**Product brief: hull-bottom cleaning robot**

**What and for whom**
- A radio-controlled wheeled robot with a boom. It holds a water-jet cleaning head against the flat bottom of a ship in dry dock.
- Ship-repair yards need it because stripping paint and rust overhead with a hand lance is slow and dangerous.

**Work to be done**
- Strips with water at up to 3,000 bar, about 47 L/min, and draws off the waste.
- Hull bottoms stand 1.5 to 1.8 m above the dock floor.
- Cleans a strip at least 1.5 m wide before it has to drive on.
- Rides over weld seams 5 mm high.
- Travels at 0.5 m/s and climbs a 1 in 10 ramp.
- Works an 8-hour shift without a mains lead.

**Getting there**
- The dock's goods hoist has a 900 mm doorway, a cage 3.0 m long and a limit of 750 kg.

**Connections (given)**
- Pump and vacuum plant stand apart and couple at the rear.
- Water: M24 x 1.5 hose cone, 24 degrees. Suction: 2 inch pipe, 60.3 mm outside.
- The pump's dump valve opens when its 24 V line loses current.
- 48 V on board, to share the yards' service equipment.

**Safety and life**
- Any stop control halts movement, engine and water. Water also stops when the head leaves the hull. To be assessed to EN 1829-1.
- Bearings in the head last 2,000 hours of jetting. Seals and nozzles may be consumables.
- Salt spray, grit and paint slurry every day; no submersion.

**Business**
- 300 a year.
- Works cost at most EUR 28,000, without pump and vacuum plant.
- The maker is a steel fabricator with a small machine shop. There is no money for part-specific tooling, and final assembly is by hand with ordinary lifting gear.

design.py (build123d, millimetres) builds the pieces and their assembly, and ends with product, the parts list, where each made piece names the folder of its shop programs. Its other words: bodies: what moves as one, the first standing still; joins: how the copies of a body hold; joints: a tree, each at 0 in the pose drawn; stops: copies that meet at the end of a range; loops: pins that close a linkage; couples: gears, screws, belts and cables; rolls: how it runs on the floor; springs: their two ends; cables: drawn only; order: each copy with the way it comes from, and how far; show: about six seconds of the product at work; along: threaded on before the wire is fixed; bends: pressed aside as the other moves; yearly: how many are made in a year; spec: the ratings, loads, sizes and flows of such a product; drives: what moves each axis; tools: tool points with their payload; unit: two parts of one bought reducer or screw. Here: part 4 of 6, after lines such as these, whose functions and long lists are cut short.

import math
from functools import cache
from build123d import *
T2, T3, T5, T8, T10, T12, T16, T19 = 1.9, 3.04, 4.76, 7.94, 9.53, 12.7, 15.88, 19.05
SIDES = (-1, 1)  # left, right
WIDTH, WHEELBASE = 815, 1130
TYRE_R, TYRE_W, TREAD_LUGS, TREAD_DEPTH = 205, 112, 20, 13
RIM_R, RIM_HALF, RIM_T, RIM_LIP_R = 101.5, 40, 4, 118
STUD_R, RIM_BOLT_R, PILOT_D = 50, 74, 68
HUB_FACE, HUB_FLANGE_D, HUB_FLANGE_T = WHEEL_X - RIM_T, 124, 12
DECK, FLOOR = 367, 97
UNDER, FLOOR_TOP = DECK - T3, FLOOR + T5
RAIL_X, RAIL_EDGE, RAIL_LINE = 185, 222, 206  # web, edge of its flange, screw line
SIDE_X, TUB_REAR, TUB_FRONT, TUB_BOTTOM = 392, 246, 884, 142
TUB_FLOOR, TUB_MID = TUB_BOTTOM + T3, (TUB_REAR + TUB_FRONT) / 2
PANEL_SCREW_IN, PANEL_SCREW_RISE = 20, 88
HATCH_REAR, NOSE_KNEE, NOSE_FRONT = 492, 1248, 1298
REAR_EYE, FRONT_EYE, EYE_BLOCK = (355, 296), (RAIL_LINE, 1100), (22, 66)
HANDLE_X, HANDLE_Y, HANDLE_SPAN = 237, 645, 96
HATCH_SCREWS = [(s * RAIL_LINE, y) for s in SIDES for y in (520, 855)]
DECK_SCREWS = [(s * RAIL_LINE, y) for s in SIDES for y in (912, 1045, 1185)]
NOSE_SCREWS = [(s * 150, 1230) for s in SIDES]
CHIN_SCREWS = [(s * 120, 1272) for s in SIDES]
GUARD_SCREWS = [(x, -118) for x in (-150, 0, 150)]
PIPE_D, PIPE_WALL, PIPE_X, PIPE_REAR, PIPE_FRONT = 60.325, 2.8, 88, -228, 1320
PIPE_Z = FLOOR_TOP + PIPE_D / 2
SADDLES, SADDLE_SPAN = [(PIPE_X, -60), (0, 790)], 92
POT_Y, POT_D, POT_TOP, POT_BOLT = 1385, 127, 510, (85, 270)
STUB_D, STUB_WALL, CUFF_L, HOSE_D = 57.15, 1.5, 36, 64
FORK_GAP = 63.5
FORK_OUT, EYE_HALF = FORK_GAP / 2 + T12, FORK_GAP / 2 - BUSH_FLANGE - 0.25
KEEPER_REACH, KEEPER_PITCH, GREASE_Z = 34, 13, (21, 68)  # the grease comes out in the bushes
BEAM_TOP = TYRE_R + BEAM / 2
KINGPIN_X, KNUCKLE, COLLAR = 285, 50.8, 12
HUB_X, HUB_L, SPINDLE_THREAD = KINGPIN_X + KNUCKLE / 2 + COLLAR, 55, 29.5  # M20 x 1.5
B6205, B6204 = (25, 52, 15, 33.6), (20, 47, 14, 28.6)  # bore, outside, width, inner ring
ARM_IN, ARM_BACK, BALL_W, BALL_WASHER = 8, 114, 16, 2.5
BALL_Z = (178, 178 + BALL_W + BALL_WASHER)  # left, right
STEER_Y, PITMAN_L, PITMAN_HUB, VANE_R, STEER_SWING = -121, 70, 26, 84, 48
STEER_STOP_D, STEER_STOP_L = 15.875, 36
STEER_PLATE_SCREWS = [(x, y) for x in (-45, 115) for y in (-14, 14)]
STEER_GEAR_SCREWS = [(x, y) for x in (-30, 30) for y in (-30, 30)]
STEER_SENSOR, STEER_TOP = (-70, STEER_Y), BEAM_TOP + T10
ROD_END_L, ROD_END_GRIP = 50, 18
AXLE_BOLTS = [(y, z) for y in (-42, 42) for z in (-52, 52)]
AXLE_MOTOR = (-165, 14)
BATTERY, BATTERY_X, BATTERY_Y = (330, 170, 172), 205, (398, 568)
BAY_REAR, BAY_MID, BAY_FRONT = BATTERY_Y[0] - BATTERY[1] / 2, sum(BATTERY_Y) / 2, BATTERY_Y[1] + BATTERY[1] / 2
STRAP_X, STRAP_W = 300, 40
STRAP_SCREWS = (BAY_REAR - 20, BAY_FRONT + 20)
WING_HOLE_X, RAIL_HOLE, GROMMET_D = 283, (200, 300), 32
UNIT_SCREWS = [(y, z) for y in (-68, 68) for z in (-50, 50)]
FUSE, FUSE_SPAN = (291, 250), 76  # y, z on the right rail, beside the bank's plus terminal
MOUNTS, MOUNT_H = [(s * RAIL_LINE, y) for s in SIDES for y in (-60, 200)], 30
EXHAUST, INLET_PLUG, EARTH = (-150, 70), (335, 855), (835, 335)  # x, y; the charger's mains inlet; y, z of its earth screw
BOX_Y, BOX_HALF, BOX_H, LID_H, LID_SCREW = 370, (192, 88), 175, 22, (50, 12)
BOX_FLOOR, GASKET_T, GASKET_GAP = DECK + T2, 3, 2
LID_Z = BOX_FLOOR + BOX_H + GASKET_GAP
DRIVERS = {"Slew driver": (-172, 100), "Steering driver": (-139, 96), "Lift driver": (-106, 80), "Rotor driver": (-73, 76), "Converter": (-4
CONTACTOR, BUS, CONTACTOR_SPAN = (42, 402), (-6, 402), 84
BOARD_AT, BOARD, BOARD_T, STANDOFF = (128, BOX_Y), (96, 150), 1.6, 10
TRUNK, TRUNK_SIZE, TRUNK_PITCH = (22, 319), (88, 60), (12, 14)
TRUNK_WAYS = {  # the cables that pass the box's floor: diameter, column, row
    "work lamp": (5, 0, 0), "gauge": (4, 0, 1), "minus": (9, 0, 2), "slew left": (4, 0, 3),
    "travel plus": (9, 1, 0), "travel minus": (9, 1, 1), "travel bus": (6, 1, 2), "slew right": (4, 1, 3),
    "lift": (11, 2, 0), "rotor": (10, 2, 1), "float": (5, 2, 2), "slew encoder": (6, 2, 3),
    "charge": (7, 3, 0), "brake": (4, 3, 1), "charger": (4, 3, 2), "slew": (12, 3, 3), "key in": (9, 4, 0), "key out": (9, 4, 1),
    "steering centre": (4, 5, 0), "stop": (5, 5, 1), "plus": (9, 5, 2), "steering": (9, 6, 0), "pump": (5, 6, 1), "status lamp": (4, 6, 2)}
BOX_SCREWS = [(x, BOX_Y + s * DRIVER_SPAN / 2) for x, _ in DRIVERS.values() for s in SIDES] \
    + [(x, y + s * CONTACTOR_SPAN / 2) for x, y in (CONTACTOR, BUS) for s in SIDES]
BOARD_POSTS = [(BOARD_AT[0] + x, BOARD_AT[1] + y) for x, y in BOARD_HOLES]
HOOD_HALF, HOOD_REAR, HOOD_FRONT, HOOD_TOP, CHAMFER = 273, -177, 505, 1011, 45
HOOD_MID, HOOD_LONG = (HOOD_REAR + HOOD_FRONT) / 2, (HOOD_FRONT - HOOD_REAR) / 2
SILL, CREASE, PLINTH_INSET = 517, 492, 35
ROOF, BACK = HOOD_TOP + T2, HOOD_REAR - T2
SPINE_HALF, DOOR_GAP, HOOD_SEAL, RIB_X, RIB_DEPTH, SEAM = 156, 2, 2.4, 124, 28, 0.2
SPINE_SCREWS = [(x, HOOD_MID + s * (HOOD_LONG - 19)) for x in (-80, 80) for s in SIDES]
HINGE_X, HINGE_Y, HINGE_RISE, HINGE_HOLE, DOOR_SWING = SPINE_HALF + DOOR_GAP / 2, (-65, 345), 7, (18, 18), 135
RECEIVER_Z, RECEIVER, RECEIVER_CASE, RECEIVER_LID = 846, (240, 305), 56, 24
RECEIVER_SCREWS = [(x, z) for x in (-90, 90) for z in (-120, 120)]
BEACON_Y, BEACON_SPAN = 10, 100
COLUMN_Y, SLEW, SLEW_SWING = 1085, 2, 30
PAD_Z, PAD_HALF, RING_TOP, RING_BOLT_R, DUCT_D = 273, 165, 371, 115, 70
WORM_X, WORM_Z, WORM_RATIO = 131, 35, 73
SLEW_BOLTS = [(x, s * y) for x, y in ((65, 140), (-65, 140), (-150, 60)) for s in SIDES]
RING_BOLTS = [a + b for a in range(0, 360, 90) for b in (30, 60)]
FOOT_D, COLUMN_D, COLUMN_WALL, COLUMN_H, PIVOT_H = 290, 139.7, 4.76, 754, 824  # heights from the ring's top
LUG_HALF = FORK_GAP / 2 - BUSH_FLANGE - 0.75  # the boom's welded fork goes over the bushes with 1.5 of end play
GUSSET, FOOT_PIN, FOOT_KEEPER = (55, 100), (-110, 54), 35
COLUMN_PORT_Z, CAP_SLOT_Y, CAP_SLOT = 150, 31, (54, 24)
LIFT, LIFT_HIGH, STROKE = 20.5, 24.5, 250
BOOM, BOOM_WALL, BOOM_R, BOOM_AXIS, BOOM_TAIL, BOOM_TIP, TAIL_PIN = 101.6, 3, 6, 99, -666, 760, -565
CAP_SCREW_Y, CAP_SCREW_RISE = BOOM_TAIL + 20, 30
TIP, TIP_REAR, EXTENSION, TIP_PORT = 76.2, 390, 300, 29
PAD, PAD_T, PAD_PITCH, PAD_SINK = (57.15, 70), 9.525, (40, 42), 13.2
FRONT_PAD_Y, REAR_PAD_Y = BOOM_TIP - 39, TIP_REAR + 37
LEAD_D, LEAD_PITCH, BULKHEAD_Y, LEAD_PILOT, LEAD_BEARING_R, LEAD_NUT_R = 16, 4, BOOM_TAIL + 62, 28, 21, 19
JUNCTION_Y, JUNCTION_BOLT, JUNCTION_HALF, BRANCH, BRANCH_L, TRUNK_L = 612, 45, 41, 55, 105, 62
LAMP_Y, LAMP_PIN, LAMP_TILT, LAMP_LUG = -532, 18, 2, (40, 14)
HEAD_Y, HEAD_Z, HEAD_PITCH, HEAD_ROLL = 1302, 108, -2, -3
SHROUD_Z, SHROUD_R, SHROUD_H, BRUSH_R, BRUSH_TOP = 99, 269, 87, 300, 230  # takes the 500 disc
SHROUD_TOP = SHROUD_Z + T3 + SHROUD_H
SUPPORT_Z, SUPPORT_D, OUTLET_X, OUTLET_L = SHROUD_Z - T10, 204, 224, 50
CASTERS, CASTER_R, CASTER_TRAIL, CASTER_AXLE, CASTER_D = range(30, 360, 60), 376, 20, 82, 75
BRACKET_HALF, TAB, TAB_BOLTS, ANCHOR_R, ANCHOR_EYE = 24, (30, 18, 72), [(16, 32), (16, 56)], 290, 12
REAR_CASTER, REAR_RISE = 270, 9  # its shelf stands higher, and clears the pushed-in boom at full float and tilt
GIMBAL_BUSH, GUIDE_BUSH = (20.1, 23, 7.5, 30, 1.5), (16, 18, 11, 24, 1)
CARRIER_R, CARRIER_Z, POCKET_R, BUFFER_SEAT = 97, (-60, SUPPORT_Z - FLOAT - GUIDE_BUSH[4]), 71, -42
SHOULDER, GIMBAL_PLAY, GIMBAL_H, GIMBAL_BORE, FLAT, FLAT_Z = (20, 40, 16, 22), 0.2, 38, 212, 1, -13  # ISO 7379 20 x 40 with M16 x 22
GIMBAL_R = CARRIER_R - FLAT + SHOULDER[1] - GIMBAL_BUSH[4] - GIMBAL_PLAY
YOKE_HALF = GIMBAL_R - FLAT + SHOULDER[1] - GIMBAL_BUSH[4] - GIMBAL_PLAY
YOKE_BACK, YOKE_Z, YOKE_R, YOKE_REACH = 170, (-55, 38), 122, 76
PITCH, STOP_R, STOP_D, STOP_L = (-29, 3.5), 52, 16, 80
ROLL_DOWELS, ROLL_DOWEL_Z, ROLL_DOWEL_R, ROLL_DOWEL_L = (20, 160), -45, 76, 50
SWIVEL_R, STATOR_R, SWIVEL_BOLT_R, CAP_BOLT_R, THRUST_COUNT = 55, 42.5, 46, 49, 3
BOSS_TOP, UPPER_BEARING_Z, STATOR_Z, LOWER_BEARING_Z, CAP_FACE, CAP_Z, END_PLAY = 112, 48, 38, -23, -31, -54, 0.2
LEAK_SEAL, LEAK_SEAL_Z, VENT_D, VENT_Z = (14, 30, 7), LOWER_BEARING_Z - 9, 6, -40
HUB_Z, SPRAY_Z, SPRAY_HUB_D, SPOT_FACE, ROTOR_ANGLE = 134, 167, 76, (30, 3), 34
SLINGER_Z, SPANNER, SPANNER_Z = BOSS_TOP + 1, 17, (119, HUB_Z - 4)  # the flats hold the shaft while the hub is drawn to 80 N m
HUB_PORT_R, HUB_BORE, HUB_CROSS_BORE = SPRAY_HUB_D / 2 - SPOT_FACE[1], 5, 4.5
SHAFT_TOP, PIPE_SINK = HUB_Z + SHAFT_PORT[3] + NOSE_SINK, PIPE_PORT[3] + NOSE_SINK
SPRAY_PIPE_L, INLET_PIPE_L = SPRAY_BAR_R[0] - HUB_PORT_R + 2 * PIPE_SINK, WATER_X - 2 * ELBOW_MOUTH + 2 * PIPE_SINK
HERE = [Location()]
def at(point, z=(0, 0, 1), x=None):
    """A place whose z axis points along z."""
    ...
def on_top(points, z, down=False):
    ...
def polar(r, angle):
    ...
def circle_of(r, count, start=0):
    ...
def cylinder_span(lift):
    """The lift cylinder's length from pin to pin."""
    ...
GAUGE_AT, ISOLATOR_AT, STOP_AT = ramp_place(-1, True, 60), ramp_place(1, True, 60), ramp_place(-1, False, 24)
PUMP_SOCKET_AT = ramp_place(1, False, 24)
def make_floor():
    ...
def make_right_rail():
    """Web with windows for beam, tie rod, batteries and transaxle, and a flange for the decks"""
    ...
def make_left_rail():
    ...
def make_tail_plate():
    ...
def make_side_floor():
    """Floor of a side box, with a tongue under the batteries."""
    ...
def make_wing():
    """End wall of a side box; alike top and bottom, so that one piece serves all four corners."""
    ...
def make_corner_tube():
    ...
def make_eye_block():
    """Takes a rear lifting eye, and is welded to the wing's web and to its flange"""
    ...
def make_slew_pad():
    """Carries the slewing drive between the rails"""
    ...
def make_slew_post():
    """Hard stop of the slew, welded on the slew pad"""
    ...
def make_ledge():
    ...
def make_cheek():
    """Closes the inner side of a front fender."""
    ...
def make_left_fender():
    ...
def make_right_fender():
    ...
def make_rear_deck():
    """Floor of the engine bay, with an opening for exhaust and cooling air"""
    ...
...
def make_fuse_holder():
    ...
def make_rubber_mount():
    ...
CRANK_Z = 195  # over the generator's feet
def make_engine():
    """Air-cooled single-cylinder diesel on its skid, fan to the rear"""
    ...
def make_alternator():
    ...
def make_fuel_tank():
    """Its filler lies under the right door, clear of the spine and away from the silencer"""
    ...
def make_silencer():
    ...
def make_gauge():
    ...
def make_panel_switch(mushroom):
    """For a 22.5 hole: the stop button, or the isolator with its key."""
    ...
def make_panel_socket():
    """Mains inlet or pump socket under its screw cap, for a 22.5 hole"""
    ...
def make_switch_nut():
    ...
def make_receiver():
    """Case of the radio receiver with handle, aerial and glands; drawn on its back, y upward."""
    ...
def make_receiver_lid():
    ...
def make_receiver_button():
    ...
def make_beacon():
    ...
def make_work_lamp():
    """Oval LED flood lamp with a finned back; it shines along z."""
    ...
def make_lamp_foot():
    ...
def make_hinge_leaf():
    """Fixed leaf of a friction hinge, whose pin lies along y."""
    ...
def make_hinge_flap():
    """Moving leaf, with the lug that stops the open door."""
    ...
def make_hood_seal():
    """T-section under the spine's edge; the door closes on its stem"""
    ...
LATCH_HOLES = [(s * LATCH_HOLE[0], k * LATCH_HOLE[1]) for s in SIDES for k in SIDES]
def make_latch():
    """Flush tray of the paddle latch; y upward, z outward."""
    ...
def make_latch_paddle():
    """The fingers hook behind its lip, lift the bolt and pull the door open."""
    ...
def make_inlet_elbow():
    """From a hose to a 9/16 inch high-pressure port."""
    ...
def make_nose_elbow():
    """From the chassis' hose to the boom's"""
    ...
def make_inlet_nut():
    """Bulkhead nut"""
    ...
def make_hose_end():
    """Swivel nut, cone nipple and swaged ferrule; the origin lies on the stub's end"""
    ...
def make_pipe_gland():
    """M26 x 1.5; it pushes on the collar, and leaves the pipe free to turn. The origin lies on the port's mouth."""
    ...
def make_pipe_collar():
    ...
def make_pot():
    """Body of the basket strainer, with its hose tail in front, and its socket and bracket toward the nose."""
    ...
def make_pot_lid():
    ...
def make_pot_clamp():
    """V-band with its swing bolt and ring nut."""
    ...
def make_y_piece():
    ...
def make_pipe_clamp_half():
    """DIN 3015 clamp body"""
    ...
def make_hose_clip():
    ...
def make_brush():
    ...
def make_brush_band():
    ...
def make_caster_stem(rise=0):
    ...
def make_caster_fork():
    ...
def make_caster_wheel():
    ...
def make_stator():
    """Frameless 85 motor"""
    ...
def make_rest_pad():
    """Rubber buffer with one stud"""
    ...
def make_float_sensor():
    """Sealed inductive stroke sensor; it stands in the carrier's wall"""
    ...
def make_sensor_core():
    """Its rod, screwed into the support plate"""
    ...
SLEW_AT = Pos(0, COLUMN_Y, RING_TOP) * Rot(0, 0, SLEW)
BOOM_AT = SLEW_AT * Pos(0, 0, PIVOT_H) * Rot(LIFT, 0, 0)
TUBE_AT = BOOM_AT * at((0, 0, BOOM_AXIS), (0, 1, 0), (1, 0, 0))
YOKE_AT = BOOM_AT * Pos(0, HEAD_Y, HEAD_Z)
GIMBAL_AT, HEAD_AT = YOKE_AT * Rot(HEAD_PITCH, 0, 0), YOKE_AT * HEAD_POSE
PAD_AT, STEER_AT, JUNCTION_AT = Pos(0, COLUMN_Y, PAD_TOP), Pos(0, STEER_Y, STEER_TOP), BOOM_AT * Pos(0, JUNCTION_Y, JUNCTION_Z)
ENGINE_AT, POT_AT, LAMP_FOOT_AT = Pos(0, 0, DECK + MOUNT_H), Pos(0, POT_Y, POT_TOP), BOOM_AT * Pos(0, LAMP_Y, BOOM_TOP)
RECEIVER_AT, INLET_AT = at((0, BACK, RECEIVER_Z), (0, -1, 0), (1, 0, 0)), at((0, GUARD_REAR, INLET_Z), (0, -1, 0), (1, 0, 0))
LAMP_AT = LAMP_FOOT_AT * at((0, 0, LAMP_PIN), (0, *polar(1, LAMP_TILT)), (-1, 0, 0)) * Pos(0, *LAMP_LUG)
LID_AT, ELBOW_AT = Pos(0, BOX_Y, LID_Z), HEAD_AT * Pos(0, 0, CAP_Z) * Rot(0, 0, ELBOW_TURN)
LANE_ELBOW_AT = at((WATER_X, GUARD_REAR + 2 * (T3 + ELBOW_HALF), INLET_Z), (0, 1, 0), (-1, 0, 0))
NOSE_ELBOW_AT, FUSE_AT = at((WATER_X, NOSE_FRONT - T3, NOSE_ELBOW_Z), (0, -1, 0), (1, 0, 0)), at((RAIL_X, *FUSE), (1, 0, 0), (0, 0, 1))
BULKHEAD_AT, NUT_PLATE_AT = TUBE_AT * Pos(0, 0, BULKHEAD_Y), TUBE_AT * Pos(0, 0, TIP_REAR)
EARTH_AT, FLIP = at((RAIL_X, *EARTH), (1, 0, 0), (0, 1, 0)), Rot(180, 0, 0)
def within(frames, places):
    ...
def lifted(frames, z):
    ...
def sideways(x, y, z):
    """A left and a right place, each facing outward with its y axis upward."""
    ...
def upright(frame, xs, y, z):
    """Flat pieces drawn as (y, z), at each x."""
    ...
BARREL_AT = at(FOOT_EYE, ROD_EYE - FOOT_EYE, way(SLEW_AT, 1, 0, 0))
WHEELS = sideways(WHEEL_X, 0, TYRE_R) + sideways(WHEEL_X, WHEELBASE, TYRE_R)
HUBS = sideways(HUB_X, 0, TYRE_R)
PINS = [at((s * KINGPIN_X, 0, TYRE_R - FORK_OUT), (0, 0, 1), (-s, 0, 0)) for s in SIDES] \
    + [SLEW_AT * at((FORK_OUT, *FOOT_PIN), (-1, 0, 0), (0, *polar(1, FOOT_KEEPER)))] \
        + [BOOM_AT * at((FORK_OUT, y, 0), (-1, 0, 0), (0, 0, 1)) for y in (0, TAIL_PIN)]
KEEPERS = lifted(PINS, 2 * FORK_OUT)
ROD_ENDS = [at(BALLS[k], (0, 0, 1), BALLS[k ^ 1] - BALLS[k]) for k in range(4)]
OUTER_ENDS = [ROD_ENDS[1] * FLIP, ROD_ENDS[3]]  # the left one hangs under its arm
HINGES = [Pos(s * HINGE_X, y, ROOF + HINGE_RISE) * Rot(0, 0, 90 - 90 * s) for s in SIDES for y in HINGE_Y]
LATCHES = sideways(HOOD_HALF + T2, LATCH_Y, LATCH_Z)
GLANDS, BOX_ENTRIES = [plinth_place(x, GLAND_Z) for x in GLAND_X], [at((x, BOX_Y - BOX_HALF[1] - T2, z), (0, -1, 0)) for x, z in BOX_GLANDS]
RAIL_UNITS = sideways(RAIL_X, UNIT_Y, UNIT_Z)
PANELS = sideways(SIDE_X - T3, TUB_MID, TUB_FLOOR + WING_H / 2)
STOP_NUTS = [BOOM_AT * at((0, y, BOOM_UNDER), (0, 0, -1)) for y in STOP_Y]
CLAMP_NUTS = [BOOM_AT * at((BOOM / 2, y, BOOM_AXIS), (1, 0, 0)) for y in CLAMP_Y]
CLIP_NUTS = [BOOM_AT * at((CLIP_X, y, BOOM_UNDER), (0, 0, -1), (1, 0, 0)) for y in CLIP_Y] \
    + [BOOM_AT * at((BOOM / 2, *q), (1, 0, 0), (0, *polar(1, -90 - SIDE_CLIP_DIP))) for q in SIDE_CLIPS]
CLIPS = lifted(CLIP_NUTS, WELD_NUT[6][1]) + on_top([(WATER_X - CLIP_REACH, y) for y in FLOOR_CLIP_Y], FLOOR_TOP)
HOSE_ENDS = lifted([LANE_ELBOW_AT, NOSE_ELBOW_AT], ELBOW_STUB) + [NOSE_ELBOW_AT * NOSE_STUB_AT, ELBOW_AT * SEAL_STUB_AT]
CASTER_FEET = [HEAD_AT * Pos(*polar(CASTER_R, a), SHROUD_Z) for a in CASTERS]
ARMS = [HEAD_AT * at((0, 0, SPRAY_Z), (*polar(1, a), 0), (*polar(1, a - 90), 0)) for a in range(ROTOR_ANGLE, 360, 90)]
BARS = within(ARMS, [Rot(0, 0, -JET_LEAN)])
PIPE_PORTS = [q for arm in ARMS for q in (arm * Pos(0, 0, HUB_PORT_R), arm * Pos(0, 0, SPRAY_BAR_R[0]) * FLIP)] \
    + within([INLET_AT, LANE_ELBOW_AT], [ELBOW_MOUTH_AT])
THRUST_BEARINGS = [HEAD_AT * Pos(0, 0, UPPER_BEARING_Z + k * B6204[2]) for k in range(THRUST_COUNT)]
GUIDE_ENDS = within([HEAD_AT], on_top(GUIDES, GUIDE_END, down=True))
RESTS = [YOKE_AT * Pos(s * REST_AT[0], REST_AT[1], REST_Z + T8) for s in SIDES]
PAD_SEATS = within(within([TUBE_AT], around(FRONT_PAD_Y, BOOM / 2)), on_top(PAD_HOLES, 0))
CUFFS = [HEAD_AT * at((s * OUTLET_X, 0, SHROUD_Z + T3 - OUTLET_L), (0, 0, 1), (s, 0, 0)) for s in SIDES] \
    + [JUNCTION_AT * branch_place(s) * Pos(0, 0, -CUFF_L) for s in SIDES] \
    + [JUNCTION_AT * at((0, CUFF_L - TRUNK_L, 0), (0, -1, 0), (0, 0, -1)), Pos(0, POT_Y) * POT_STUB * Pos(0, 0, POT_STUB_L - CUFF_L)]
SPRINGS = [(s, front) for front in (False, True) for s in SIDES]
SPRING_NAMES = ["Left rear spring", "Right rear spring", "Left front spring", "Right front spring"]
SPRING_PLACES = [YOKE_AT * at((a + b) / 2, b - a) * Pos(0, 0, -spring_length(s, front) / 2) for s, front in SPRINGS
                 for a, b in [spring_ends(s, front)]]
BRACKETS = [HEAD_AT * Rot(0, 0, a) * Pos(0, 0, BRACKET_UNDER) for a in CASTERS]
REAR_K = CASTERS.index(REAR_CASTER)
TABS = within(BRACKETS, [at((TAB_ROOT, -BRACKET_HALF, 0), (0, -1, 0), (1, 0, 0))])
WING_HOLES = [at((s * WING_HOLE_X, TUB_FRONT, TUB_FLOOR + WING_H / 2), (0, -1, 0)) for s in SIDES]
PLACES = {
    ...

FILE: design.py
    "Plinth side": [Pos(0, HOOD_MID) * Rot(0, 0, 90 * s) for s in SIDES],
    "Plinth back": [Pos(0, HOOD_MID)], "Plinth front": [Pos(0, HOOD_MID) * Rot(0, 0, 180)],
    "Plinth corner": [Pos(s * HOOD_HALF, HOOD_MID + k * HOOD_LONG) * Rot(0, 0, 90 * n)
                      for n, (s, k) in enumerate(((1, 1), (-1, 1), (-1, -1), (1, -1)))],
    "Sill": [Pos(0, HOOD_MID, SILL - T3)],
    # covers
    "Hatch": [Pos(0, 0, UNDER)], "Middle deck": [Pos(0, 0, UNDER)], "Front deck": [Pos(0, 0, UNDER)],
    "Side panel": PANELS, "Rear guard": HERE, "Nose": HERE,
    "Hatch screw": on_top(HATCH_SCREWS, DECK), "Deck screw": on_top(DECK_SCREWS, DECK), "Nose screw": on_top(NOSE_SCREWS, DECK),
    "Guard screw": on_top(GUARD_SCREWS, DECK),
    "Chin screw": on_top(CHIN_SCREWS, FLOOR - T3, down=True),
    "Panel screw": within(PANELS, on_top([(s * (TUB_FRONT - TUB_MID - PANEL_SCREW_IN), k * PANEL_SCREW_RISE) for s in SIDES for k in SIDES], T3)),
    "Handle": on_top([(s * HANDLE_X, HANDLE_Y) for s in SIDES], DECK),
    "Handle screw": on_top([(s * HANDLE_X, HANDLE_Y + k * HANDLE_SPAN / 2) for s in SIDES for k in SIDES], UNDER, down=True),

    "Lifting eye": on_top([(s * x, y) for x, y in (REAR_EYE, FRONT_EYE) for s in SIDES], DECK),
    # suction and water
    "Suction pipe": [Pos(0, 0, PIPE_Z)], "Saddle": on_top(SADDLES, FLOOR_TOP),
    "Saddle screw": on_top([(x + s * SADDLE_SPAN / 2, y) for x, y in SADDLES for s in SIDES], FLOOR_TOP + 3),
    "Outlet collar": [at((PIPE_X, PIPE_REAR, PIPE_Z), (0, 1, 0), (-1, 0, 0))],
    "Strainer pot": [Pos(0, POT_Y)], "Strainer lid": [POT_AT], "Strainer clamp": [POT_AT],
    "Pot bolt": [at((s * POT_BOLT[0], NOSE_FRONT + 5, POT_BOLT[1]), (0, 1, 0)) for s in SIDES],
    "Pot nut": [at((s * POT_BOLT[0], NOSE_FRONT - T3, POT_BOLT[1]), (0, -1, 0)) for s in SIDES],
    "Inlet elbow": [INLET_AT, LANE_ELBOW_AT], "Inlet pipe": lifted(PIPE_PORTS[8:9], -PIPE_SINK), "Nose elbow": [NOSE_ELBOW_AT],
    "Inlet nut": [INLET_AT, NOSE_ELBOW_AT], "Hose end": HOSE_ENDS, "Pipe gland": PIPE_PORTS, "Pipe collar": PIPE_PORTS, "Hose cuff": CUFFS,
    # wheels and axles
    "Tyre": WHEELS, "Rim half": within(WHEELS, [Location(), FLIP]),
    "Rim bolt": within(WHEELS, on_top(circle_of(RIM_BOLT_R, 4), -RIM_T, down=True)),
    "Rim nut": within(WHEELS, on_top(circle_of(RIM_BOLT_R, 4), RIM_T)),
    "Wheel stud": within(WHEELS, on_top(circle_of(STUD_R, 4, 45), -RIM_T - HUB_FLANGE_T, down=True)),
    "Wheel nut": within(WHEELS, on_top(circle_of(STUD_R, 4, 45), RIM_T)),
    "Transaxle": [Pos(0, WHEELBASE, TYRE_R)], "Half shaft": sideways(0, WHEELBASE, TYRE_R),
    "Travel motor": [at((-60, WHEELBASE + AXLE_MOTOR[0], TYRE_R + AXLE_MOTOR[1]), (1, 0, 0))],
    "Travel brake": [at((100, WHEELBASE + AXLE_MOTOR[0], TYRE_R + AXLE_MOTOR[1]), (1, 0, 0))],
    "Axle bolt": within(sideways(RAIL_X + 12, WHEELBASE, TYRE_R), on_top(AXLE_BOLTS, 0)),
    "Axle nut": within(sideways(RAIL_X - T5, WHEELBASE, TYRE_R), on_top(AXLE_BOLTS, 0, down=True)),
    "Axle beam": upright(Location(), [0], 0, TYRE_R),
    "Fork lug": [at((s * KINGPIN_X, 0, z), (0, 0, 1), (-s, 0, 0)) for s in SIDES for z in (TYRE_R - FORK_OUT, BEAM_TOP)],
    "Knuckle": [Pos(s * KINGPIN_X, 0, TYRE_R) * Rot(0, 0, 90 - 90 * s) for s in SIDES],
    "Spindle": sideways(KINGPIN_X + KNUCKLE / 2, 0, TYRE_R),
    "Steering arm": [at((s * (KINGPIN_X - ARM_IN), -ARM_BACK, z - s * (BALL_W + T10) / 2), (0, 0, s), (s, 0, 0)) for s, z in zip(SIDES, BALL_Z)],
    "Hub": HUBS, "Hub spacer": lifted(HUBS, B6205[2]), "Spindle nut": lifted(HUBS, HUB_L),
    "Hub bearing inner": within(HUBS, [Location(), Pos(0, 0, HUB_L - B6205[2])]),
    "Hub bearing outer": within(HUBS, [Location(), Pos(0, 0, HUB_L - B6205[2])]),
    "Pin": PINS, "Keeper": KEEPERS, "Keeper screw": within(KEEPERS, on_top([(0, s * KEEPER_PITCH / 2) for s in SIDES], T5)),
    "Keeper bolt": within(KEEPERS, [Pos(KEEPER_REACH, 0, T5)]), "Grease nipple": within(PINS, [FLIP]),
    "Bush": [at((s * KINGPIN_X, 0, TYRE_R + k * EYE_HALF), (0, 0, k)) for s in SIDES for k in SIDES]
    + within([SLEW_AT], sideways(LUG_HALF, 0, PIVOT_H)),
    # steering gear
    "Steering plate": [Pos(0, 0, BEAM_TOP)], "Steering stop": on_top(STEER_STOPS, STEER_TOP - STEER_STOP_L),
    "Steering reducer": [STEER_AT], "Steering shaft": [STEER_AT],
    "Steering motor": [STEER_AT * at((50, 60, 45), (0, 1, 0), (1, 0, 0))],
    "Steering plate screw": on_top(STEER_PLATE_SCREWS, STEER_TOP), "Reducer screw": within([STEER_AT], on_top(STEER_GEAR_SCREWS, -T10, down=True)),
    "Pitman arm": [Pos(0, STEER_Y, PITMAN_Z)], "Pitman washer": on_top([(0, STEER_Y)], PITMAN_Z, down=True),
    "Pitman bolt": on_top([(0, STEER_Y)], PITMAN_Z - 2.5, down=True),
    "Rod end": ROD_ENDS, "Rod end ball": ROD_ENDS, "Tie rod nut": within(ROD_ENDS, [at((ROD_END_L, 0, 0), (1, 0, 0))]),
    "Tie rod": within(ROD_ENDS[::2], [at((ROD_END_L - ROD_END_GRIP, 0, 0), (1, 0, 0))]),
    "Inner ball bolt": [ROD_ENDS[0] * FLIP * Pos(0, 0, BALL_W / 2)], "Outer ball bolt": lifted(OUTER_ENDS, BALL_W / 2),
    "Ball washer": lifted(ROD_ENDS[::2], BALL_W / 2), "Ball nut": within(OUTER_ENDS, [FLIP * Pos(0, 0, BALL_W / 2 + T10)]),
    "Proximity switch": on_top([STEER_SENSOR], STEER_TOP) + within([PAD_AT], SLEW_SENSORS),
    # supply and controls
    "Battery": [Pos(s * BATTERY_X, y, TUB_FLOOR) * Rot(0, 0, 90 - 90 * s) for s in SIDES for y in BATTERY_Y],
    "Battery strap": [Pos(s * BATTERY_X, BAY_MID, TUB_FLOOR) * Rot(0, 0, 90 - 90 * s) for s in SIDES],
    "Grommet": WING_HOLES + [at((s * RAIL_X, *RAIL_HOLE), (-s, 0, 0)) for s in SIDES],
    "Strap screw": on_top([(s * STRAP_X, y) for s in SIDES for y in STRAP_SCREWS], TUB_BOTTOM, down=True),
    "Travel controller": RAIL_UNITS[:1], "Charger": RAIL_UNITS[1:], "Fuse holder": [FUSE_AT], "Pump socket": [PUMP_SOCKET_AT],
    "Unit screw": within(RAIL_UNITS, on_top(UNIT_SCREWS, 4)) + within([FUSE_AT], on_top([(s * FUSE_SPAN / 2, 0) for s in SIDES], 2)),
    "Mains inlet": [Pos(*INLET_PLUG, DECK)], "Earth washer": [EARTH_AT], "Earth lug": lifted([EARTH_AT], 0.6), "Earth screw": lifted([EARTH_AT], 1.4),
    "Rubber mount": on_top(MOUNTS, DECK), "Mount nut": on_top(MOUNTS, UNDER - T5, down=True),
    "Engine screw": within([ENGINE_AT], on_top(MOUNTS, 8)),
    "Engine": [ENGINE_AT], "Alternator": [ENGINE_AT * at((0, 140, CRANK_Z), (0, 1, 0))], "Fuel tank": [ENGINE_AT], "Silencer": [ENGINE_AT],
    "Control box": [Pos(0, BOX_Y, BOX_FLOOR)], "Control lid": [LID_AT], "Lid gasket": [LID_AT], "Trunk grommet": on_top([TRUNK], UNDER),
    "Lid screw": [place for k in SIDES for place in sideways(BOX_HALF[0] + 2 * T2 + 0.1, BOX_Y + k * LID_SCREW[0], LID_Z - LID_SCREW[1])],
    **{name: [Pos(x, BOX_Y, BOX_FLOOR)] for name, (x, _) in DRIVERS.items()}, "Distribution block": on_top([BUS], BOX_FLOOR),
    "Contactor": on_top([CONTACTOR], BOX_FLOOR), "Box screw": on_top(BOX_SCREWS, BOX_FLOOR + 2),
    "Standoff": on_top(BOARD_POSTS, BOX_FLOOR), "Controller board": on_top([BOARD_AT], BOX_FLOOR + STANDOFF),
    "Board screw": on_top(BOARD_POSTS, BOX_FLOOR + STANDOFF + BOARD_T),
    "Gland": GLANDS, "Gland nut": within(GLANDS, [FLIP * Pos(0, 0, T2)]),
    "Box gland": BOX_ENTRIES, "Box gland nut": within(BOX_ENTRIES, [FLIP * Pos(0, 0, T2)]),
    "Battery gauge": [GAUGE_AT], "Stop button": [STOP_AT], "Isolator": [ISOLATOR_AT],
    "Switch nut": within([STOP_AT, ISOLATOR_AT, PUMP_SOCKET_AT, Pos(*INLET_PLUG, DECK)], [FLIP * Pos(0, 0, T3)]),
    # hood
    "Hood spine": HERE, "Hood rib": upright(Location(), (-RIB_X - T3, RIB_X), 0, 0), "Spine screw": on_top(SPINE_SCREWS, SILL + T3),
    "Hood seal": upright(Location(), [s * (SPINE_HALF + HOOD_SEAL / 2) for s in SIDES], 0, 0),
    "Left door": HERE, "Right door": HERE, "Hinge leaf": HINGES, "Hinge flap": HINGES,
    "Leaf screw": within(HINGES, on_top([(-HINGE_HOLE[0], k * HINGE_HOLE[1]) for k in SIDES], 3 - HINGE_RISE)),
    "Flap screw": within(HINGES, on_top([(HINGE_HOLE[0], k * HINGE_HOLE[1]) for k in SIDES], 3 - HINGE_RISE)),
    "Flap nut": within(HINGES, on_top([(HINGE_HOLE[0], k * HINGE_HOLE[1]) for k in SIDES], -HINGE_RISE - T2, down=True)),
    "Latch": LATCHES, "Latch paddle": LATCHES, "Latch screw": within(LATCHES, on_top(LATCH_HOLES, 2)),
    "Latch nut": within(LATCHES, on_top(LATCH_HOLES, -T2, down=True)),
    "Receiver": [RECEIVER_AT], "Receiver lid": [RECEIVER_AT], "Receiver button": [RECEIVER_AT * Pos(-92, 42, RECEIVER_CASE + RECEIVER_LID)],
    "Receiver screw": within([RECEIVER_AT], on_top(RECEIVER_SCREWS, -T3, down=True)),
    "Status lamp": [Pos(0, BEACON_Y, ROOF)], "Status lamp screw": on_top([(s * BEACON_SPAN / 2, BEACON_Y) for s in SIDES], ROOF - T3, down=True),
    # slew and column
    "Slew housing": [PAD_AT], "Slew ring": [PAD_AT * Rot(0, 0, SLEW)], "Slew worm": [PAD_AT * at((WORM_X, 0, WORM_Z), (0, 1, 0))],
    "Slew gearbox": [PAD_AT * at((WORM_X, -110, WORM_Z), (0, -1, 0))], "Slew motor": [PAD_AT * at((WORM_X, -188, WORM_Z), (0, -1, 0), (1, 0, 0))],
    "Slew bolt": within([PAD_AT], on_top(SLEW_BOLTS, 12)),
    "Column foot": [SLEW_AT], "Column": [SLEW_AT], "Column cap": [SLEW_AT * Pos(0, 0, COLUMN_H)],
    "Gusset": [SLEW_AT * at((*polar(COLUMN_D / 2, a), T16), (*polar(1, a - 90), 0), (*polar(1, a), 0)) for a in (0, 90, 180)],
    "Foot lug": upright(SLEW_AT, (-FORK_OUT, FORK_GAP / 2), *FOOT_PIN), "Column lug": within([SLEW_AT], sideways(LUG_HALF - T12, 0, PIVOT_H)),
    "Column gland": [SLEW_AT * COLUMN_PORT], "Slot grommet": [SLEW_AT * Pos(0, CAP_SLOT_Y, COLUMN_H)],
    "Column screw": within([SLEW_AT], on_top([polar(RING_BOLT_R, a) for a in RING_BOLTS], T16)),
    "Lift pump": [BARREL_AT], "Lift barrel": [BARREL_AT], "Lift rod": [BARREL_AT * Pos(0, 0, cylinder_span(LIFT))],
    # boom
    "Boom": [TUBE_AT], "Boom lug": [place for y in (0, TAIL_PIN) for place in upright(BOOM_AT, (-FORK_OUT, FORK_GAP / 2), y, 0)],
    "Boom cap": [BOOM_AT * Pos(0, 0, BOOM_AXIS)],
    "Cap screw": within([BOOM_AT], [place for k in SIDES for place in sideways(BOOM / 2 + 0.1 + T2, CAP_SCREW_Y, BOOM_AXIS + k * CAP_SCREW_RISE)]),
    "Boom nut": STOP_NUTS + CLAMP_NUTS, "Stop screw": lifted(STOP_NUTS, 8), "Clamp screw": lifted(CLAMP_NUTS, 30 - (BOOM - TIP) / 2),
    "Clamp nut": lifted(CLAMP_NUTS, 8),
    "Tip section": [TUBE_AT], "Front pad": within([TUBE_AT], around(FRONT_PAD_Y, BOOM / 2 - BOOM_WALL)),
    "Rear pad": within([TUBE_AT], around(REAR_PAD_Y, TIP / 2)),
    "Bulkhead": [BULKHEAD_AT], "Lead screw": [BULKHEAD_AT], "Lead bearing": [BULKHEAD_AT], "Lead nut": lifted([NUT_PLATE_AT], -T8),
    "Lead bearing screw": within([BULKHEAD_AT], on_top(circle_of(LEAD_BEARING_R, 4, 45), -T8, down=True)),
    "Lead nut screw": within([NUT_PLATE_AT], on_top(circle_of(LEAD_NUT_R, 4), -T8 - 12, down=True)),
    "Nut plate": [NUT_PLATE_AT], "Nut plate screw": within([NUT_PLATE_AT], on_top(TIP_SCREWS, -T8, down=True)),
    "Pad washer": PAD_SEATS, "Front pad screw": lifted(PAD_SEATS, 0.8),
    "Rear pad screw": within(within([TUBE_AT], around(REAR_PAD_Y, TIP / 2)), on_top(SHOE_HOLES, PAD_T - 1)),
    "Junction plate": [JUNCTION_AT * Pos(0, 0, JUNCTION_HALF)], "Y piece": [JUNCTION_AT], "Pipe clamp half": [JUNCTION_AT, JUNCTION_AT * FLIP],
    "Pipe clamp screw": within([JUNCTION_AT], on_top([(s * JUNCTION_BOLT, 0) for s in SIDES], -JUNCTION_HALF, down=True)),
    "Clip nut": CLIP_NUTS, "Hose clip": CLIPS, "Clip screw": lifted(CLIPS, 3),
    "Lamp foot": [LAMP_FOOT_AT], "Lamp foot screw": within([LAMP_FOOT_AT], on_top([(0, k * 10) for k in SIDES], 3)), "Work lamp": [LAMP_AT],
    "Lamp bolt": within([LAMP_FOOT_AT], sideways(18, 0, LAMP_PIN)[:1]), "Lamp nut": within([LAMP_FOOT_AT], sideways(18, 0, LAMP_PIN)[1:]),
    # head
    "Yoke": [YOKE_AT], "Gimbal ring": [GIMBAL_AT], "Carrier": [HEAD_AT],
    "Yoke screw": [YOKE_AT * at((a, T8 - YOKE_BACK, BOOM_AXIS - HEAD_Z + b), (0, 1, 0)) for a, b in TIP_SCREWS],
    "Rest shelf": [RESTS[0] * Rot(0, 180, 0), RESTS[1] * Pos(0, 0, -T8)], "Rest pad": RESTS,
    "Gimbal bush": within([YOKE_AT], sideways(YOKE_HALF, 0, 0)) + [GIMBAL_AT * at((0, s * GIMBAL_R, 0), (0, s, 0)) for s in SIDES],
    "Shoulder screw": within([GIMBAL_AT], sideways(GIMBAL_R - FLAT, 0, 0))
    + [HEAD_AT * at((0, s * (CARRIER_R - FLAT), 0), (0, s, 0)) for s in SIDES],
    "Stop dowel": within([GIMBAL_AT], sideways(YOKE_HALF - STOP_L, STOP_R, 0)),
    "Roll dowel": [HEAD_AT * radial(ROLL_DOWEL_R, a, ROLL_DOWEL_Z) for a in ROLL_DOWELS],
    "Dowel screw": [frame * q for frame, z, spots in zip((GIMBAL_AT, HEAD_AT), (0, ROLL_DOWEL_Z), DOWEL_SCREWS)
                    for q in on_top(spots, z - STOP_D / 2 - 6, down=True)],
    "Guide rod": within([HEAD_AT], on_top(GUIDES, 0)), "Guide washer": GUIDE_ENDS, "Buffer spring": lifted([HEAD_AT], BUFFER_SEAT),
    "Guide screw": within([HEAD_AT], on_top(GUIDES, SHROUD_Z + T3)) + lifted(GUIDE_ENDS, 2),
    "Guide bush": within([HEAD_AT], on_top(GUIDES, CARRIER_Z[1]) + on_top(GUIDES, CARRIER_Z[0], down=True)),
    "Float sensor": [HEAD_AT * Pos(*SENSOR, CARRIER_Z[0])], "Sensor core": [HEAD_AT * Pos(*SENSOR, SUPPORT_Z)],
    "Spring post": [frame * post(*q) for frame, post in ((YOKE_AT, yoke_anchor), (HEAD_AT, shroud_anchor)) for q in SPRINGS],
    **{name: [place] for name, place in zip(SPRING_NAMES, SPRING_PLACES)},
    "Shroud floor": lifted([HEAD_AT], SHROUD_Z), "Support plate": lifted([HEAD_AT], SUPPORT_Z), "Shroud wall": lifted([HEAD_AT], SHROUD_Z + T3),
    "Rim flange": lifted([HEAD_AT], SHROUD_TOP), "Outlet": CUFFS[:2], "Brush": [HEAD_AT], "Brush band": [HEAD_AT * Rot(0, 0, 60)],
    "Caster bracket": BRACKETS[:REAR_K] + BRACKETS[REAR_K + 1:], "Rear bracket": [BRACKETS[REAR_K]],
    "Caster tab": TABS, "Bracket bolt": within(TABS, on_top(TAB_BOLTS, -T5, down=True)),
    "Bracket nut": within(TABS, on_top(TAB_BOLTS, T5)),
    "Caster stem": CASTER_FEET[:REAR_K] + CASTER_FEET[REAR_K + 1:], "Rear caster stem": [CASTER_FEET[REAR_K]], "Caster fork": CASTER_FEET,
    "Caster nut": [foot * Pos(0, 0, REAR_RISE * (k == REAR_K)) for k, foot in enumerate(CASTER_FEET)],
    "Caster wheel": within(CASTER_FEET, [at((0, -CASTER_TRAIL, CASTER_AXLE), (1, 0, 0))]),
    "Swivel housing": [HEAD_AT], "Swivel cap": [HEAD_AT], "Rotor shaft": [HEAD_AT], "Stator": lifted([HEAD_AT], STATOR_Z),
    "Magnet rotor": lifted([HEAD_AT], STATOR_Z - 25), "Slinger": lifted([HEAD_AT], SLINGER_Z),
    "Thrust bearing inner": THRUST_BEARINGS, "Thrust bearing outer": THRUST_BEARINGS,
    "Swivel gland": within([HEAD_AT], on_top([CAP_CABLE], CAP_Z, down=True)),
    "Swivel bearing inner": lifted([HEAD_AT], LOWER_BEARING_Z), "Swivel bearing outer": lifted([HEAD_AT], LOWER_BEARING_Z),
    "Lip seal": lifted([HEAD_AT], BOSS_TOP - 7.5), "Leak seal": lifted([HEAD_AT], LEAK_SEAL_Z),
    "Elbow screw": within([ELBOW_AT], on_top(ELBOW_BOLTS, -8, down=True)),
    "Seal elbow": [ELBOW_AT], "Pressure seal": lifted([ELBOW_AT], -16), "Backup ring": lifted([ELBOW_AT], -6),
    "Swivel screw": within([HEAD_AT], on_top(circle_of(SWIVEL_BOLT_R, 6), SHROUD_Z + T3)),
    "Swivel cap screw": within([HEAD_AT], on_top(circle_of(CAP_BOLT_R, 6), CAP_Z, down=True)),
    "Spray hub": [HEAD_AT * Rot(0, 0, ROTOR_ANGLE)], "Spray pipe": lifted(ARMS, HUB_PORT_R - PIPE_SINK), "Spray bar": BARS,
    "Nozzle": within(BARS, NOZZLES),
}
# Screws in thin sheet go into weld nuts: nut, screw, and the thickness between the screw's head and the nut
for nut, screw, grip in (("Chin nut", "Chin screw", T3 + T5), ("Guard nut", "Guard screw", 2 * T3), ("Nose nut", "Nose screw", 2 * T3),
                         ("Strap nut", "Strap screw", 2 * T3), ("Spine nut", "Spine screw", 2 * T3), ("Leaf nut", "Leaf screw", 3 + T3),
                         ("Box nut", "Box screw", 2 + T2 + T3), ("Lid nut", "Lid screw", 2 * T2 + 0.1),
                         ("Tail nut", "Cap screw", T2 + 0.1 + BOOM_WALL), ("Lamp foot nut", "Lamp foot screw", 3 + BOOM_WALL)):
    PLACES[nut] = within(PLACES[screw], [FLIP * Pos(0, 0, grip)])


def copies(name, piece):
    return [place * piece for place in PLACES[name]]


if __name__ == "__main__":
    assembly = Compound(children=[
        *copies("Floor", make_floor()),  # Floor
        *copies("Left rail", make_left_rail()),  # Left rail
        *copies("Right rail", make_right_rail()),  # Right rail
        *copies("Tail plate", make_tail_plate()),  # Tail plate
        *copies("Side floor", make_side_floor()),  # Side floor
        *copies("Wing", make_wing()),  # Wing
        *copies("Corner tube", make_corner_tube()),  # Corner tube
        *copies("Eye block", make_eye_block()),  # Eye block
        *copies("Eye nut", make_weld_nut(12)),  # Eye nut
        *copies("Slew pad", make_slew_pad()),  # Slew pad
        *copies("Slew post", make_slew_post()),  # Slew post
        *copies("Ledge", make_ledge()),  # Ledge
        *copies("Cheek", make_cheek()),  # Cheek
        *copies("Left fender", make_left_fender()),  # Left fender
        *copies("Right fender", make_right_fender()),  # Right fender
        *copies("Rear deck", make_rear_deck()),  # Rear deck
        *copies("Plinth side", make_plinth_side()),  # Plinth side
        *copies("Plinth back", make_plinth_back()),  # Plinth back
        *copies("Plinth front", make_plinth_front()),  # Plinth front
        *copies("Plinth corner", make_plinth_corner()),  # Plinth corner
        *copies("Sill", make_sill()),  # Sill
        *copies("Hatch", make_hatch()),  # Hatch
        *copies("Middle deck", make_middle_deck()),  # Middle deck
        *copies("Front deck", make_front_deck()),  # Front deck
        *copies("Side panel", make_side_panel()),  # Side panel
        *copies("Rear guard", make_rear_guard()),  # Rear guard
        *copies("Nose", make_nose()),  # Nose
        *copies("Hatch screw", make_button_screw(5, 8)),  # Hatch screw
        *copies("Deck screw", make_button_screw(5, 8)),  # Deck screw
        *copies("Nose screw", make_button_screw(5, 10)),  # Nose screw
        *copies("Guard screw", make_button_screw(6, 12)),  # Guard screw
        *copies("Chin screw", make_button_screw(8, 16)),  # Chin screw
        *copies("Panel screw", make_button_screw(5, 8)),  # Panel screw
        *copies("Handle", make_handle()),  # Handle
        *copies("Handle screw", make_cap_screw(5, 10)),  # Handle screw
        *copies("Lifting eye", make_lifting_eye()),  # Lifting eye
        *copies("Suction pipe", make_suction_pipe()),  # Suction pipe
        *copies("Saddle", make_saddle()),  # Saddle
        *copies("Saddle screw", make_button_screw(5, 8)),  # Saddle screw
        *copies("Outlet collar", make_band_clamp(PIPE_D, 68, 22)),  # Outlet collar
        *copies("Strainer pot", make_pot()),  # Strainer pot
        *copies("Strainer lid", make_pot_lid()),  # Strainer lid
        *copies("Strainer clamp", make_pot_clamp()),  # Strainer clamp
        *copies("Pot bolt", make_bolt(8, 20)),  # Pot bolt
        *copies("Pot nut", make_nut(8, 6.8, 2.4)),  # Pot nut
        *copies("Inlet elbow", make_inlet_elbow()),  # Inlet elbow
        *copies("Inlet nut", make_inlet_nut()),  # Inlet nut
        *copies("Inlet pipe", make_pressure_pipe(INLET_PIPE_L)),  # Inlet pipe
        *copies("Pipe gland", make_pipe_gland()),  # Pipe gland
        *copies("Pipe collar", make_pipe_collar()),  # Pipe collar

        *copies("Nose elbow", make_nose_elbow()),  # Nose elbow
        *copies("Hose end", make_hose_end()),  # Hose end
        *copies("Hose cuff", make_band_clamp(STUB_D, 68, CUFF_L)),  # Hose cuff
        *copies("Tyre", make_tyre()),  # Tyre
        *copies("Rim half", make_rim_half()),  # Rim half
        *copies("Rim bolt", make_bolt(10, 20)),  # Rim bolt
        *copies("Rim nut", make_nut(10, 8.4, 3)),  # Rim nut
        *copies("Wheel stud", make_bolt(12, 45)),  # Wheel stud
        *copies("Wheel nut", make_nut(12, 10.8)),  # Wheel nut
        *copies("Transaxle", make_transaxle()),  # Transaxle
        *copies("Half shaft", make_half_shaft()),  # Half shaft
        *copies("Travel motor", make_travel_motor()),  # Travel motor
        *copies("Travel brake", make_travel_brake()),  # Travel brake
        *copies("Axle bolt", make_bolt(10, 30)),  # Axle bolt
        *copies("Axle nut", make_nut(10, 8.4, 3)),  # Axle nut
        *copies("Axle beam", make_axle_beam()),  # Axle beam
        *copies("Fork lug", make_fork_lug()),  # Fork lug
        *copies("Knuckle", make_knuckle()),  # Knuckle
        *copies("Spindle", make_spindle()),  # Spindle
        *copies("Steering arm", make_steering_arm()),  # Steering arm
        *copies("Hub", make_hub()),  # Hub
        *copies("Hub spacer", make_hub_spacer()),  # Hub spacer
        *copies("Spindle nut", make_nut(20, 18, 6)),  # Spindle nut
        *copies("Hub bearing inner", make_sealed_ring(True)),  # Hub bearing inner
        *copies("Hub bearing outer", make_sealed_ring(False)),  # Hub bearing outer
        *copies("Pin", make_pin()),  # Pin
        *copies("Keeper", make_keeper()),  # Keeper
        *copies("Keeper screw", make_cap_screw(5, 16)),  # Keeper screw
        *copies("Keeper bolt", make_bolt(8, 16)),  # Keeper bolt
        *copies("Grease nipple", make_grease_nipple()),  # Grease nipple
        *copies("Bush", make_bush()),  # Bush
        *copies("Steering plate", make_steering_plate()),  # Steering plate
        *copies("Steering stop", make_steering_stop()),  # Steering stop
        *copies("Steering reducer", make_steering_reducer()),  # Steering reducer
        *copies("Steering shaft", make_steering_shaft()),  # Steering shaft
        *copies("Steering motor", make_steering_motor()),  # Steering motor
        *copies("Steering plate screw", make_cap_screw(8, 20)),  # Steering plate screw
        *copies("Reducer screw", make_cap_screw(8, 20)),  # Reducer screw
        *copies("Pitman arm", make_pitman_arm()),  # Pitman arm
        *copies("Pitman washer", make_ring(10.5, 30, 2.5)),  # Pitman washer
        *copies("Pitman bolt", make_bolt(10, 25)),  # Pitman bolt
        *copies("Rod end", make_rod_end()),  # Rod end
        *copies("Rod end ball", make_rod_end_ball()),  # Rod end ball
        *copies("Tie rod nut", make_nut(12, 6)),  # Tie rod nut
        *copies("Tie rod", make_tie_rod()),  # Tie rod
        *copies("Inner ball bolt", make_bolt(12, 55)),  # Inner ball bolt
        *copies("Outer ball bolt", make_bolt(12, 40)),  # Outer ball bolt
        *copies("Ball washer", make_ring(13, 24, BALL_WASHER)),  # Ball washer
        *copies("Ball nut", make_nut(12, 10.8, 3.6)),  # Ball nut
        *copies("Proximity switch", make_proximity_switch()),  # Proximity switch
        *copies("Battery", make_battery()),  # Battery
        *copies("Battery strap", make_battery_strap()),  # Battery strap
        *copies("Grommet", make_grommet()),  # Grommet
        *copies("Strap screw", make_bolt(6, 12)),  # Strap screw
        *copies("Travel controller", make_rail_unit(62)),  # Travel controller
        *copies("Charger", make_rail_unit(80)),  # Charger
        *copies("Unit screw", make_cap_screw(5, 10)),  # Unit screw
        *copies("Mains inlet", make_panel_socket()),  # Mains inlet
        *copies("Pump socket", make_panel_socket()),  # Pump socket
        *copies("Earth washer", make_ring(5.3, 10, 0.6)),  # Earth washer
        *copies("Earth lug", make_earth_lug()),  # Earth lug
        *copies("Earth screw", make_cap_screw(5, 8)),  # Earth screw
        *copies("Rubber mount", make_rubber_mount()),  # Rubber mount
        *copies("Mount nut", make_nut(8, 6.8, 2.4)),  # Mount nut
        *copies("Engine screw", make_cap_screw(8, 16)),  # Engine screw
        *copies("Engine", make_engine()),  # Engine
        *copies("Alternator", make_alternator()),  # Alternator
        *copies("Fuel tank", make_fuel_tank()),  # Fuel tank
        *copies("Silencer", make_silencer()),  # Silencer
        *copies("Control box", make_control_box()),  # Control box
        *copies("Control lid", make_control_lid()),  # Control lid
        *copies("Lid gasket", make_lid_gasket()),  # Lid gasket
        *copies("Trunk grommet", make_trunk_grommet()),  # Trunk grommet
        *copies("Lid screw", make_button_screw(4, 8)),  # Lid screw
        *copies("Slew driver", make_driver(DRIVERS["Slew driver"][1])),  # Slew driver
        *copies("Steering driver", make_driver(DRIVERS["Steering driver"][1])),  # Steering driver
        *copies("Lift driver", make_driver(DRIVERS["Lift driver"][1])),  # Lift driver
        *copies("Rotor driver", make_driver(DRIVERS["Rotor driver"][1])),  # Rotor driver
        *copies("Converter", make_driver(DRIVERS["Converter"][1])),  # Converter
        *copies("Distribution block", make_distribution_block()),  # Distribution block
        *copies("Contactor", make_contactor()),  # Contactor
        *copies("Fuse holder", make_fuse_holder()),  # Fuse holder
        *copies("Box screw", make_cap_screw(5, 12)),  # Box screw
        *copies("Standoff", make_standoff()),  # Standoff
        *copies("Controller board", make_controller_board()),  # Controller board
        *copies("Board screw", make_cap_screw(3, 6)),  # Board screw
        *copies("Gland", make_gland()),  # Gland
        *copies("Gland nut", make_gland_nut(25)),  # Gland nut
        *copies("Box gland", make_cable_gland(20, 9, 9)),  # Box gland
        *copies("Box gland nut", make_gland_nut(20)),  # Box gland nut
        *copies("Battery gauge", make_gauge()),  # Battery gauge
        *copies("Stop button", make_panel_switch(True)),  # Stop button
        *copies("Isolator", make_panel_switch(False)),  # Isolator
        *copies("Switch nut", make_switch_nut()),  # Switch nut
        *copies("Hood spine", make_hood_spine()),  # Hood spine
        *copies("Hood rib", make_hood_rib()),  # Hood rib
        *copies("Hood seal", make_hood_seal()),  # Hood seal
        *copies("Spine screw", make_bolt(6, 12)),  # Spine screw
        *copies("Left door", make_left_door()),  # Left door
        *copies("Right door", make_right_door()),  # Right door
        *copies("Hinge leaf", make_hinge_leaf()),  # Hinge leaf
        *copies("Hinge flap", make_hinge_flap()),  # Hinge flap
        *copies("Leaf screw", make_button_screw(5, 10)),  # Leaf screw
        *copies("Flap screw", make_button_screw(5, 12)),  # Flap screw
        *copies("Flap nut", make_nut(5, 4.7, 1.5)),  # Flap nut
        *copies("Latch", make_latch()),  # Latch
        *copies("Latch paddle", make_latch_paddle()),  # Latch paddle
        *copies("Latch screw", make_button_screw(4, 10)),  # Latch screw
        *copies("Latch nut", make_nut(4, 3.2, 1.8)),  # Latch nut
        *copies("Receiver", make_receiver()),  # Receiver
        *copies("Receiver lid", make_receiver_lid()),  # Receiver lid
        *copies("Receiver button", make_receiver_button()),  # Receiver button
        *copies("Receiver screw", make_cap_screw(6, 12)),  # Receiver screw
        *copies("Status lamp", make_beacon()),  # Status lamp
        *copies("Status lamp screw", make_button_screw(4, 10)),  # Status lamp screw
        *copies("Slew housing", make_slew_housing()),  # Slew housing
        *copies("Slew ring", make_slew_ring()),  # Slew ring
        *copies("Slew worm", make_slew_worm()),  # Slew worm
        *copies("Slew gearbox", make_slew_gearbox()),  # Slew gearbox
        *copies("Slew motor", make_slew_motor()),  # Slew motor
        *copies("Slew bolt", make_cap_screw(12, 25)),  # Slew bolt
        *copies("Column foot", make_column_foot()),  # Column foot
        *copies("Column", make_column()),  # Column
        *copies("Column cap", make_column_cap()),  # Column cap
        *copies("Gusset", make_gusset()),  # Gusset
        *copies("Foot lug", make_foot_lug()),  # Foot lug
        *copies("Column lug", make_column_lug()),  # Column lug
        *copies("Column gland", make_cable_gland(20, 8, TRUNK_WAYS["lift"][0])),  # Column gland
        *copies("Slot grommet", make_slot_grommet()),  # Slot grommet
        *copies("Column screw", make_cap_screw(12, 30)),  # Column screw
        *copies("Lift pump", make_lift_pump()),  # Lift pump
        *copies("Lift barrel", make_lift_barrel()),  # Lift barrel
        *copies("Lift rod", make_lift_rod()),  # Lift rod
        *copies("Boom", make_boom()),  # Boom
        *copies("Boom lug", make_boom_lug()),  # Boom lug
        *copies("Boom cap", make_boom_cap()),  # Boom cap
        *copies("Cap screw", make_bolt(6, 10)),  # Cap screw
        *copies("Boom nut", make_weld_nut(10)),  # Boom nut
        *copies("Stop screw", make_bolt(10, 20)),  # Stop screw
        *copies("Clamp screw", make_bolt(10, 30)),  # Clamp screw
        *copies("Clamp nut", make_nut(10, 5)),  # Clamp nut
        *copies("Tip section", make_tip_section()),  # Tip section
        *copies("Front pad", make_front_pad()),  # Front pad
        *copies("Rear pad", make_rear_pad()),  # Rear pad
        *copies("Pad washer", make_ring(4.3, 9, 0.8)),  # Pad washer
        *copies("Front pad screw", make_button_screw(4, 12)),  # Front pad screw
        *copies("Rear pad screw", make_sunk_screw(5, 16)),  # Rear pad screw
        *copies("Bulkhead", make_bulkhead()),  # Bulkhead
        *copies("Lead screw", make_lead_screw()),  # Lead screw
        *copies("Lead bearing", make_lead_bearing()),  # Lead bearing
        *copies("Lead bearing screw", make_cap_screw(5, 20)),  # Lead bearing screw
        *copies("Lead nut", make_lead_nut()),  # Lead nut
        *copies("Lead nut screw", make_cap_screw(5, 20)),  # Lead nut screw
        *copies("Nut plate", make_nut_plate()),  # Nut plate
        *copies("Nut plate screw", make_cap_screw(8, 30)),  # Nut plate screw
        *copies("Junction plate", make_junction_plate()),  # Junction plate
        *copies("Y piece", make_y_piece()),  # Y piece
        *copies("Pipe clamp half", make_pipe_clamp_half()),  # Pipe clamp half
        *copies("Pipe clamp screw", make_cap_screw(8, 90)),  # Pipe clamp screw
        *copies("Clip nut", make_weld_nut(6)),  # Clip nut
        *copies("Hose clip", make_hose_clip()),  # Hose clip
        *copies("Clip screw", make_button_screw(6, 8)),  # Clip screw
        *copies("Lamp foot", make_lamp_foot()),  # Lamp foot
        *copies("Lamp foot screw", make_button_screw(6, 12)),  # Lamp foot screw
        *copies("Work lamp", make_work_lamp()),  # Work lamp
        *copies("Lamp bolt", make_bolt(6, 45)),  # Lamp bolt
        *copies("Lamp nut", make_nut(6, 5.2, 1.8)),  # Lamp nut
        *copies("Yoke", make_yoke()),  # Yoke
        *copies("Gimbal ring", make_gimbal_ring()),  # Gimbal ring
        *copies("Carrier", make_carrier()),  # Carrier
        *copies("Yoke screw", make_cap_screw(8, 30)),  # Yoke screw
        *copies("Rest shelf", make_rest_shelf()),  # Rest shelf
        *copies("Rest pad", make_rest_pad()),  # Rest pad
        *copies("Gimbal bush", make_plain_bearing(GIMBAL_BUSH)),  # Gimbal bush
        *copies("Shoulder screw", make_shoulder_screw()),  # Shoulder screw
        *copies("Stop dowel", make_dowel(STOP_L)),  # Stop dowel
        *copies("Roll dowel", make_dowel(ROLL_DOWEL_L)),  # Roll dowel
        *copies("Dowel screw", make_set_screw(5, 6)),  # Dowel screw
        *copies("Guide rod", make_guide_rod()),  # Guide rod
        *copies("Guide bush", make_plain_bearing(GUIDE_BUSH)),  # Guide bush
        *copies("Guide washer", make_ring(8.4, 24, 2)),  # Guide washer
        *copies("Guide screw", make_cap_screw(8, 25)),  # Guide screw
        *copies("Float sensor", make_float_sensor()),  # Float sensor
        *copies("Sensor core", make_sensor_core()),  # Sensor core
        *copies("Buffer spring", make_buffer_spring()),  # Buffer spring
        *copies("Spring post", make_spring_post()),  # Spring post
        *copies("Left rear spring", make_balance_spring(-1, False)),  # Left rear spring
        *copies("Right rear spring", make_balance_spring(1, False)),  # Right rear spring
        *copies("Left front spring", make_balance_spring(-1, True)),  # Left front spring
        *copies("Right front spring", make_balance_spring(1, True)),  # Right front spring
        *copies("Shroud floor", make_shroud_floor()),  # Shroud floor
        *copies("Support plate", make_support_plate()),  # Support plate
        *copies("Shroud wall", make_shroud_wall()),  # Shroud wall
        *copies("Rim flange", make_rim_flange()),  # Rim flange
        *copies("Outlet", make_outlet()),  # Outlet
        *copies("Brush", make_brush()),  # Brush
        *copies("Brush band", make_brush_band()),  # Brush band
        *copies("Caster bracket", make_caster_bracket()),  # Caster bracket
        *copies("Rear bracket", make_rear_bracket()),  # Rear bracket
        *copies("Caster tab", make_caster_tab()),  # Caster tab
        *copies("Bracket bolt", make_bolt(6, 20)),  # Bracket bolt
        *copies("Bracket nut", make_nut(6, 5.2, 1.8)),  # Bracket nut
        *copies("Caster stem", make_caster_stem()),  # Caster stem
        *copies("Rear caster stem", make_caster_stem(REAR_RISE)),  # Rear caster stem
        *copies("Caster nut", make_nut(10, 8.4)),  # Caster nut
        *copies("Caster fork", make_caster_fork()),  # Caster fork
        *copies("Caster wheel", make_caster_wheel()),  # Caster wheel
        *copies("Swivel housing", make_swivel_housing()),  # Swivel housing
        *copies("Swivel cap", make_swivel_cap()),  # Swivel cap
        *copies("Rotor shaft", make_rotor_shaft()),  # Rotor shaft
        *copies("Stator", make_stator()),  # Stator
        *copies("Magnet rotor", make_ring(25, 50, 27)),  # Magnet rotor
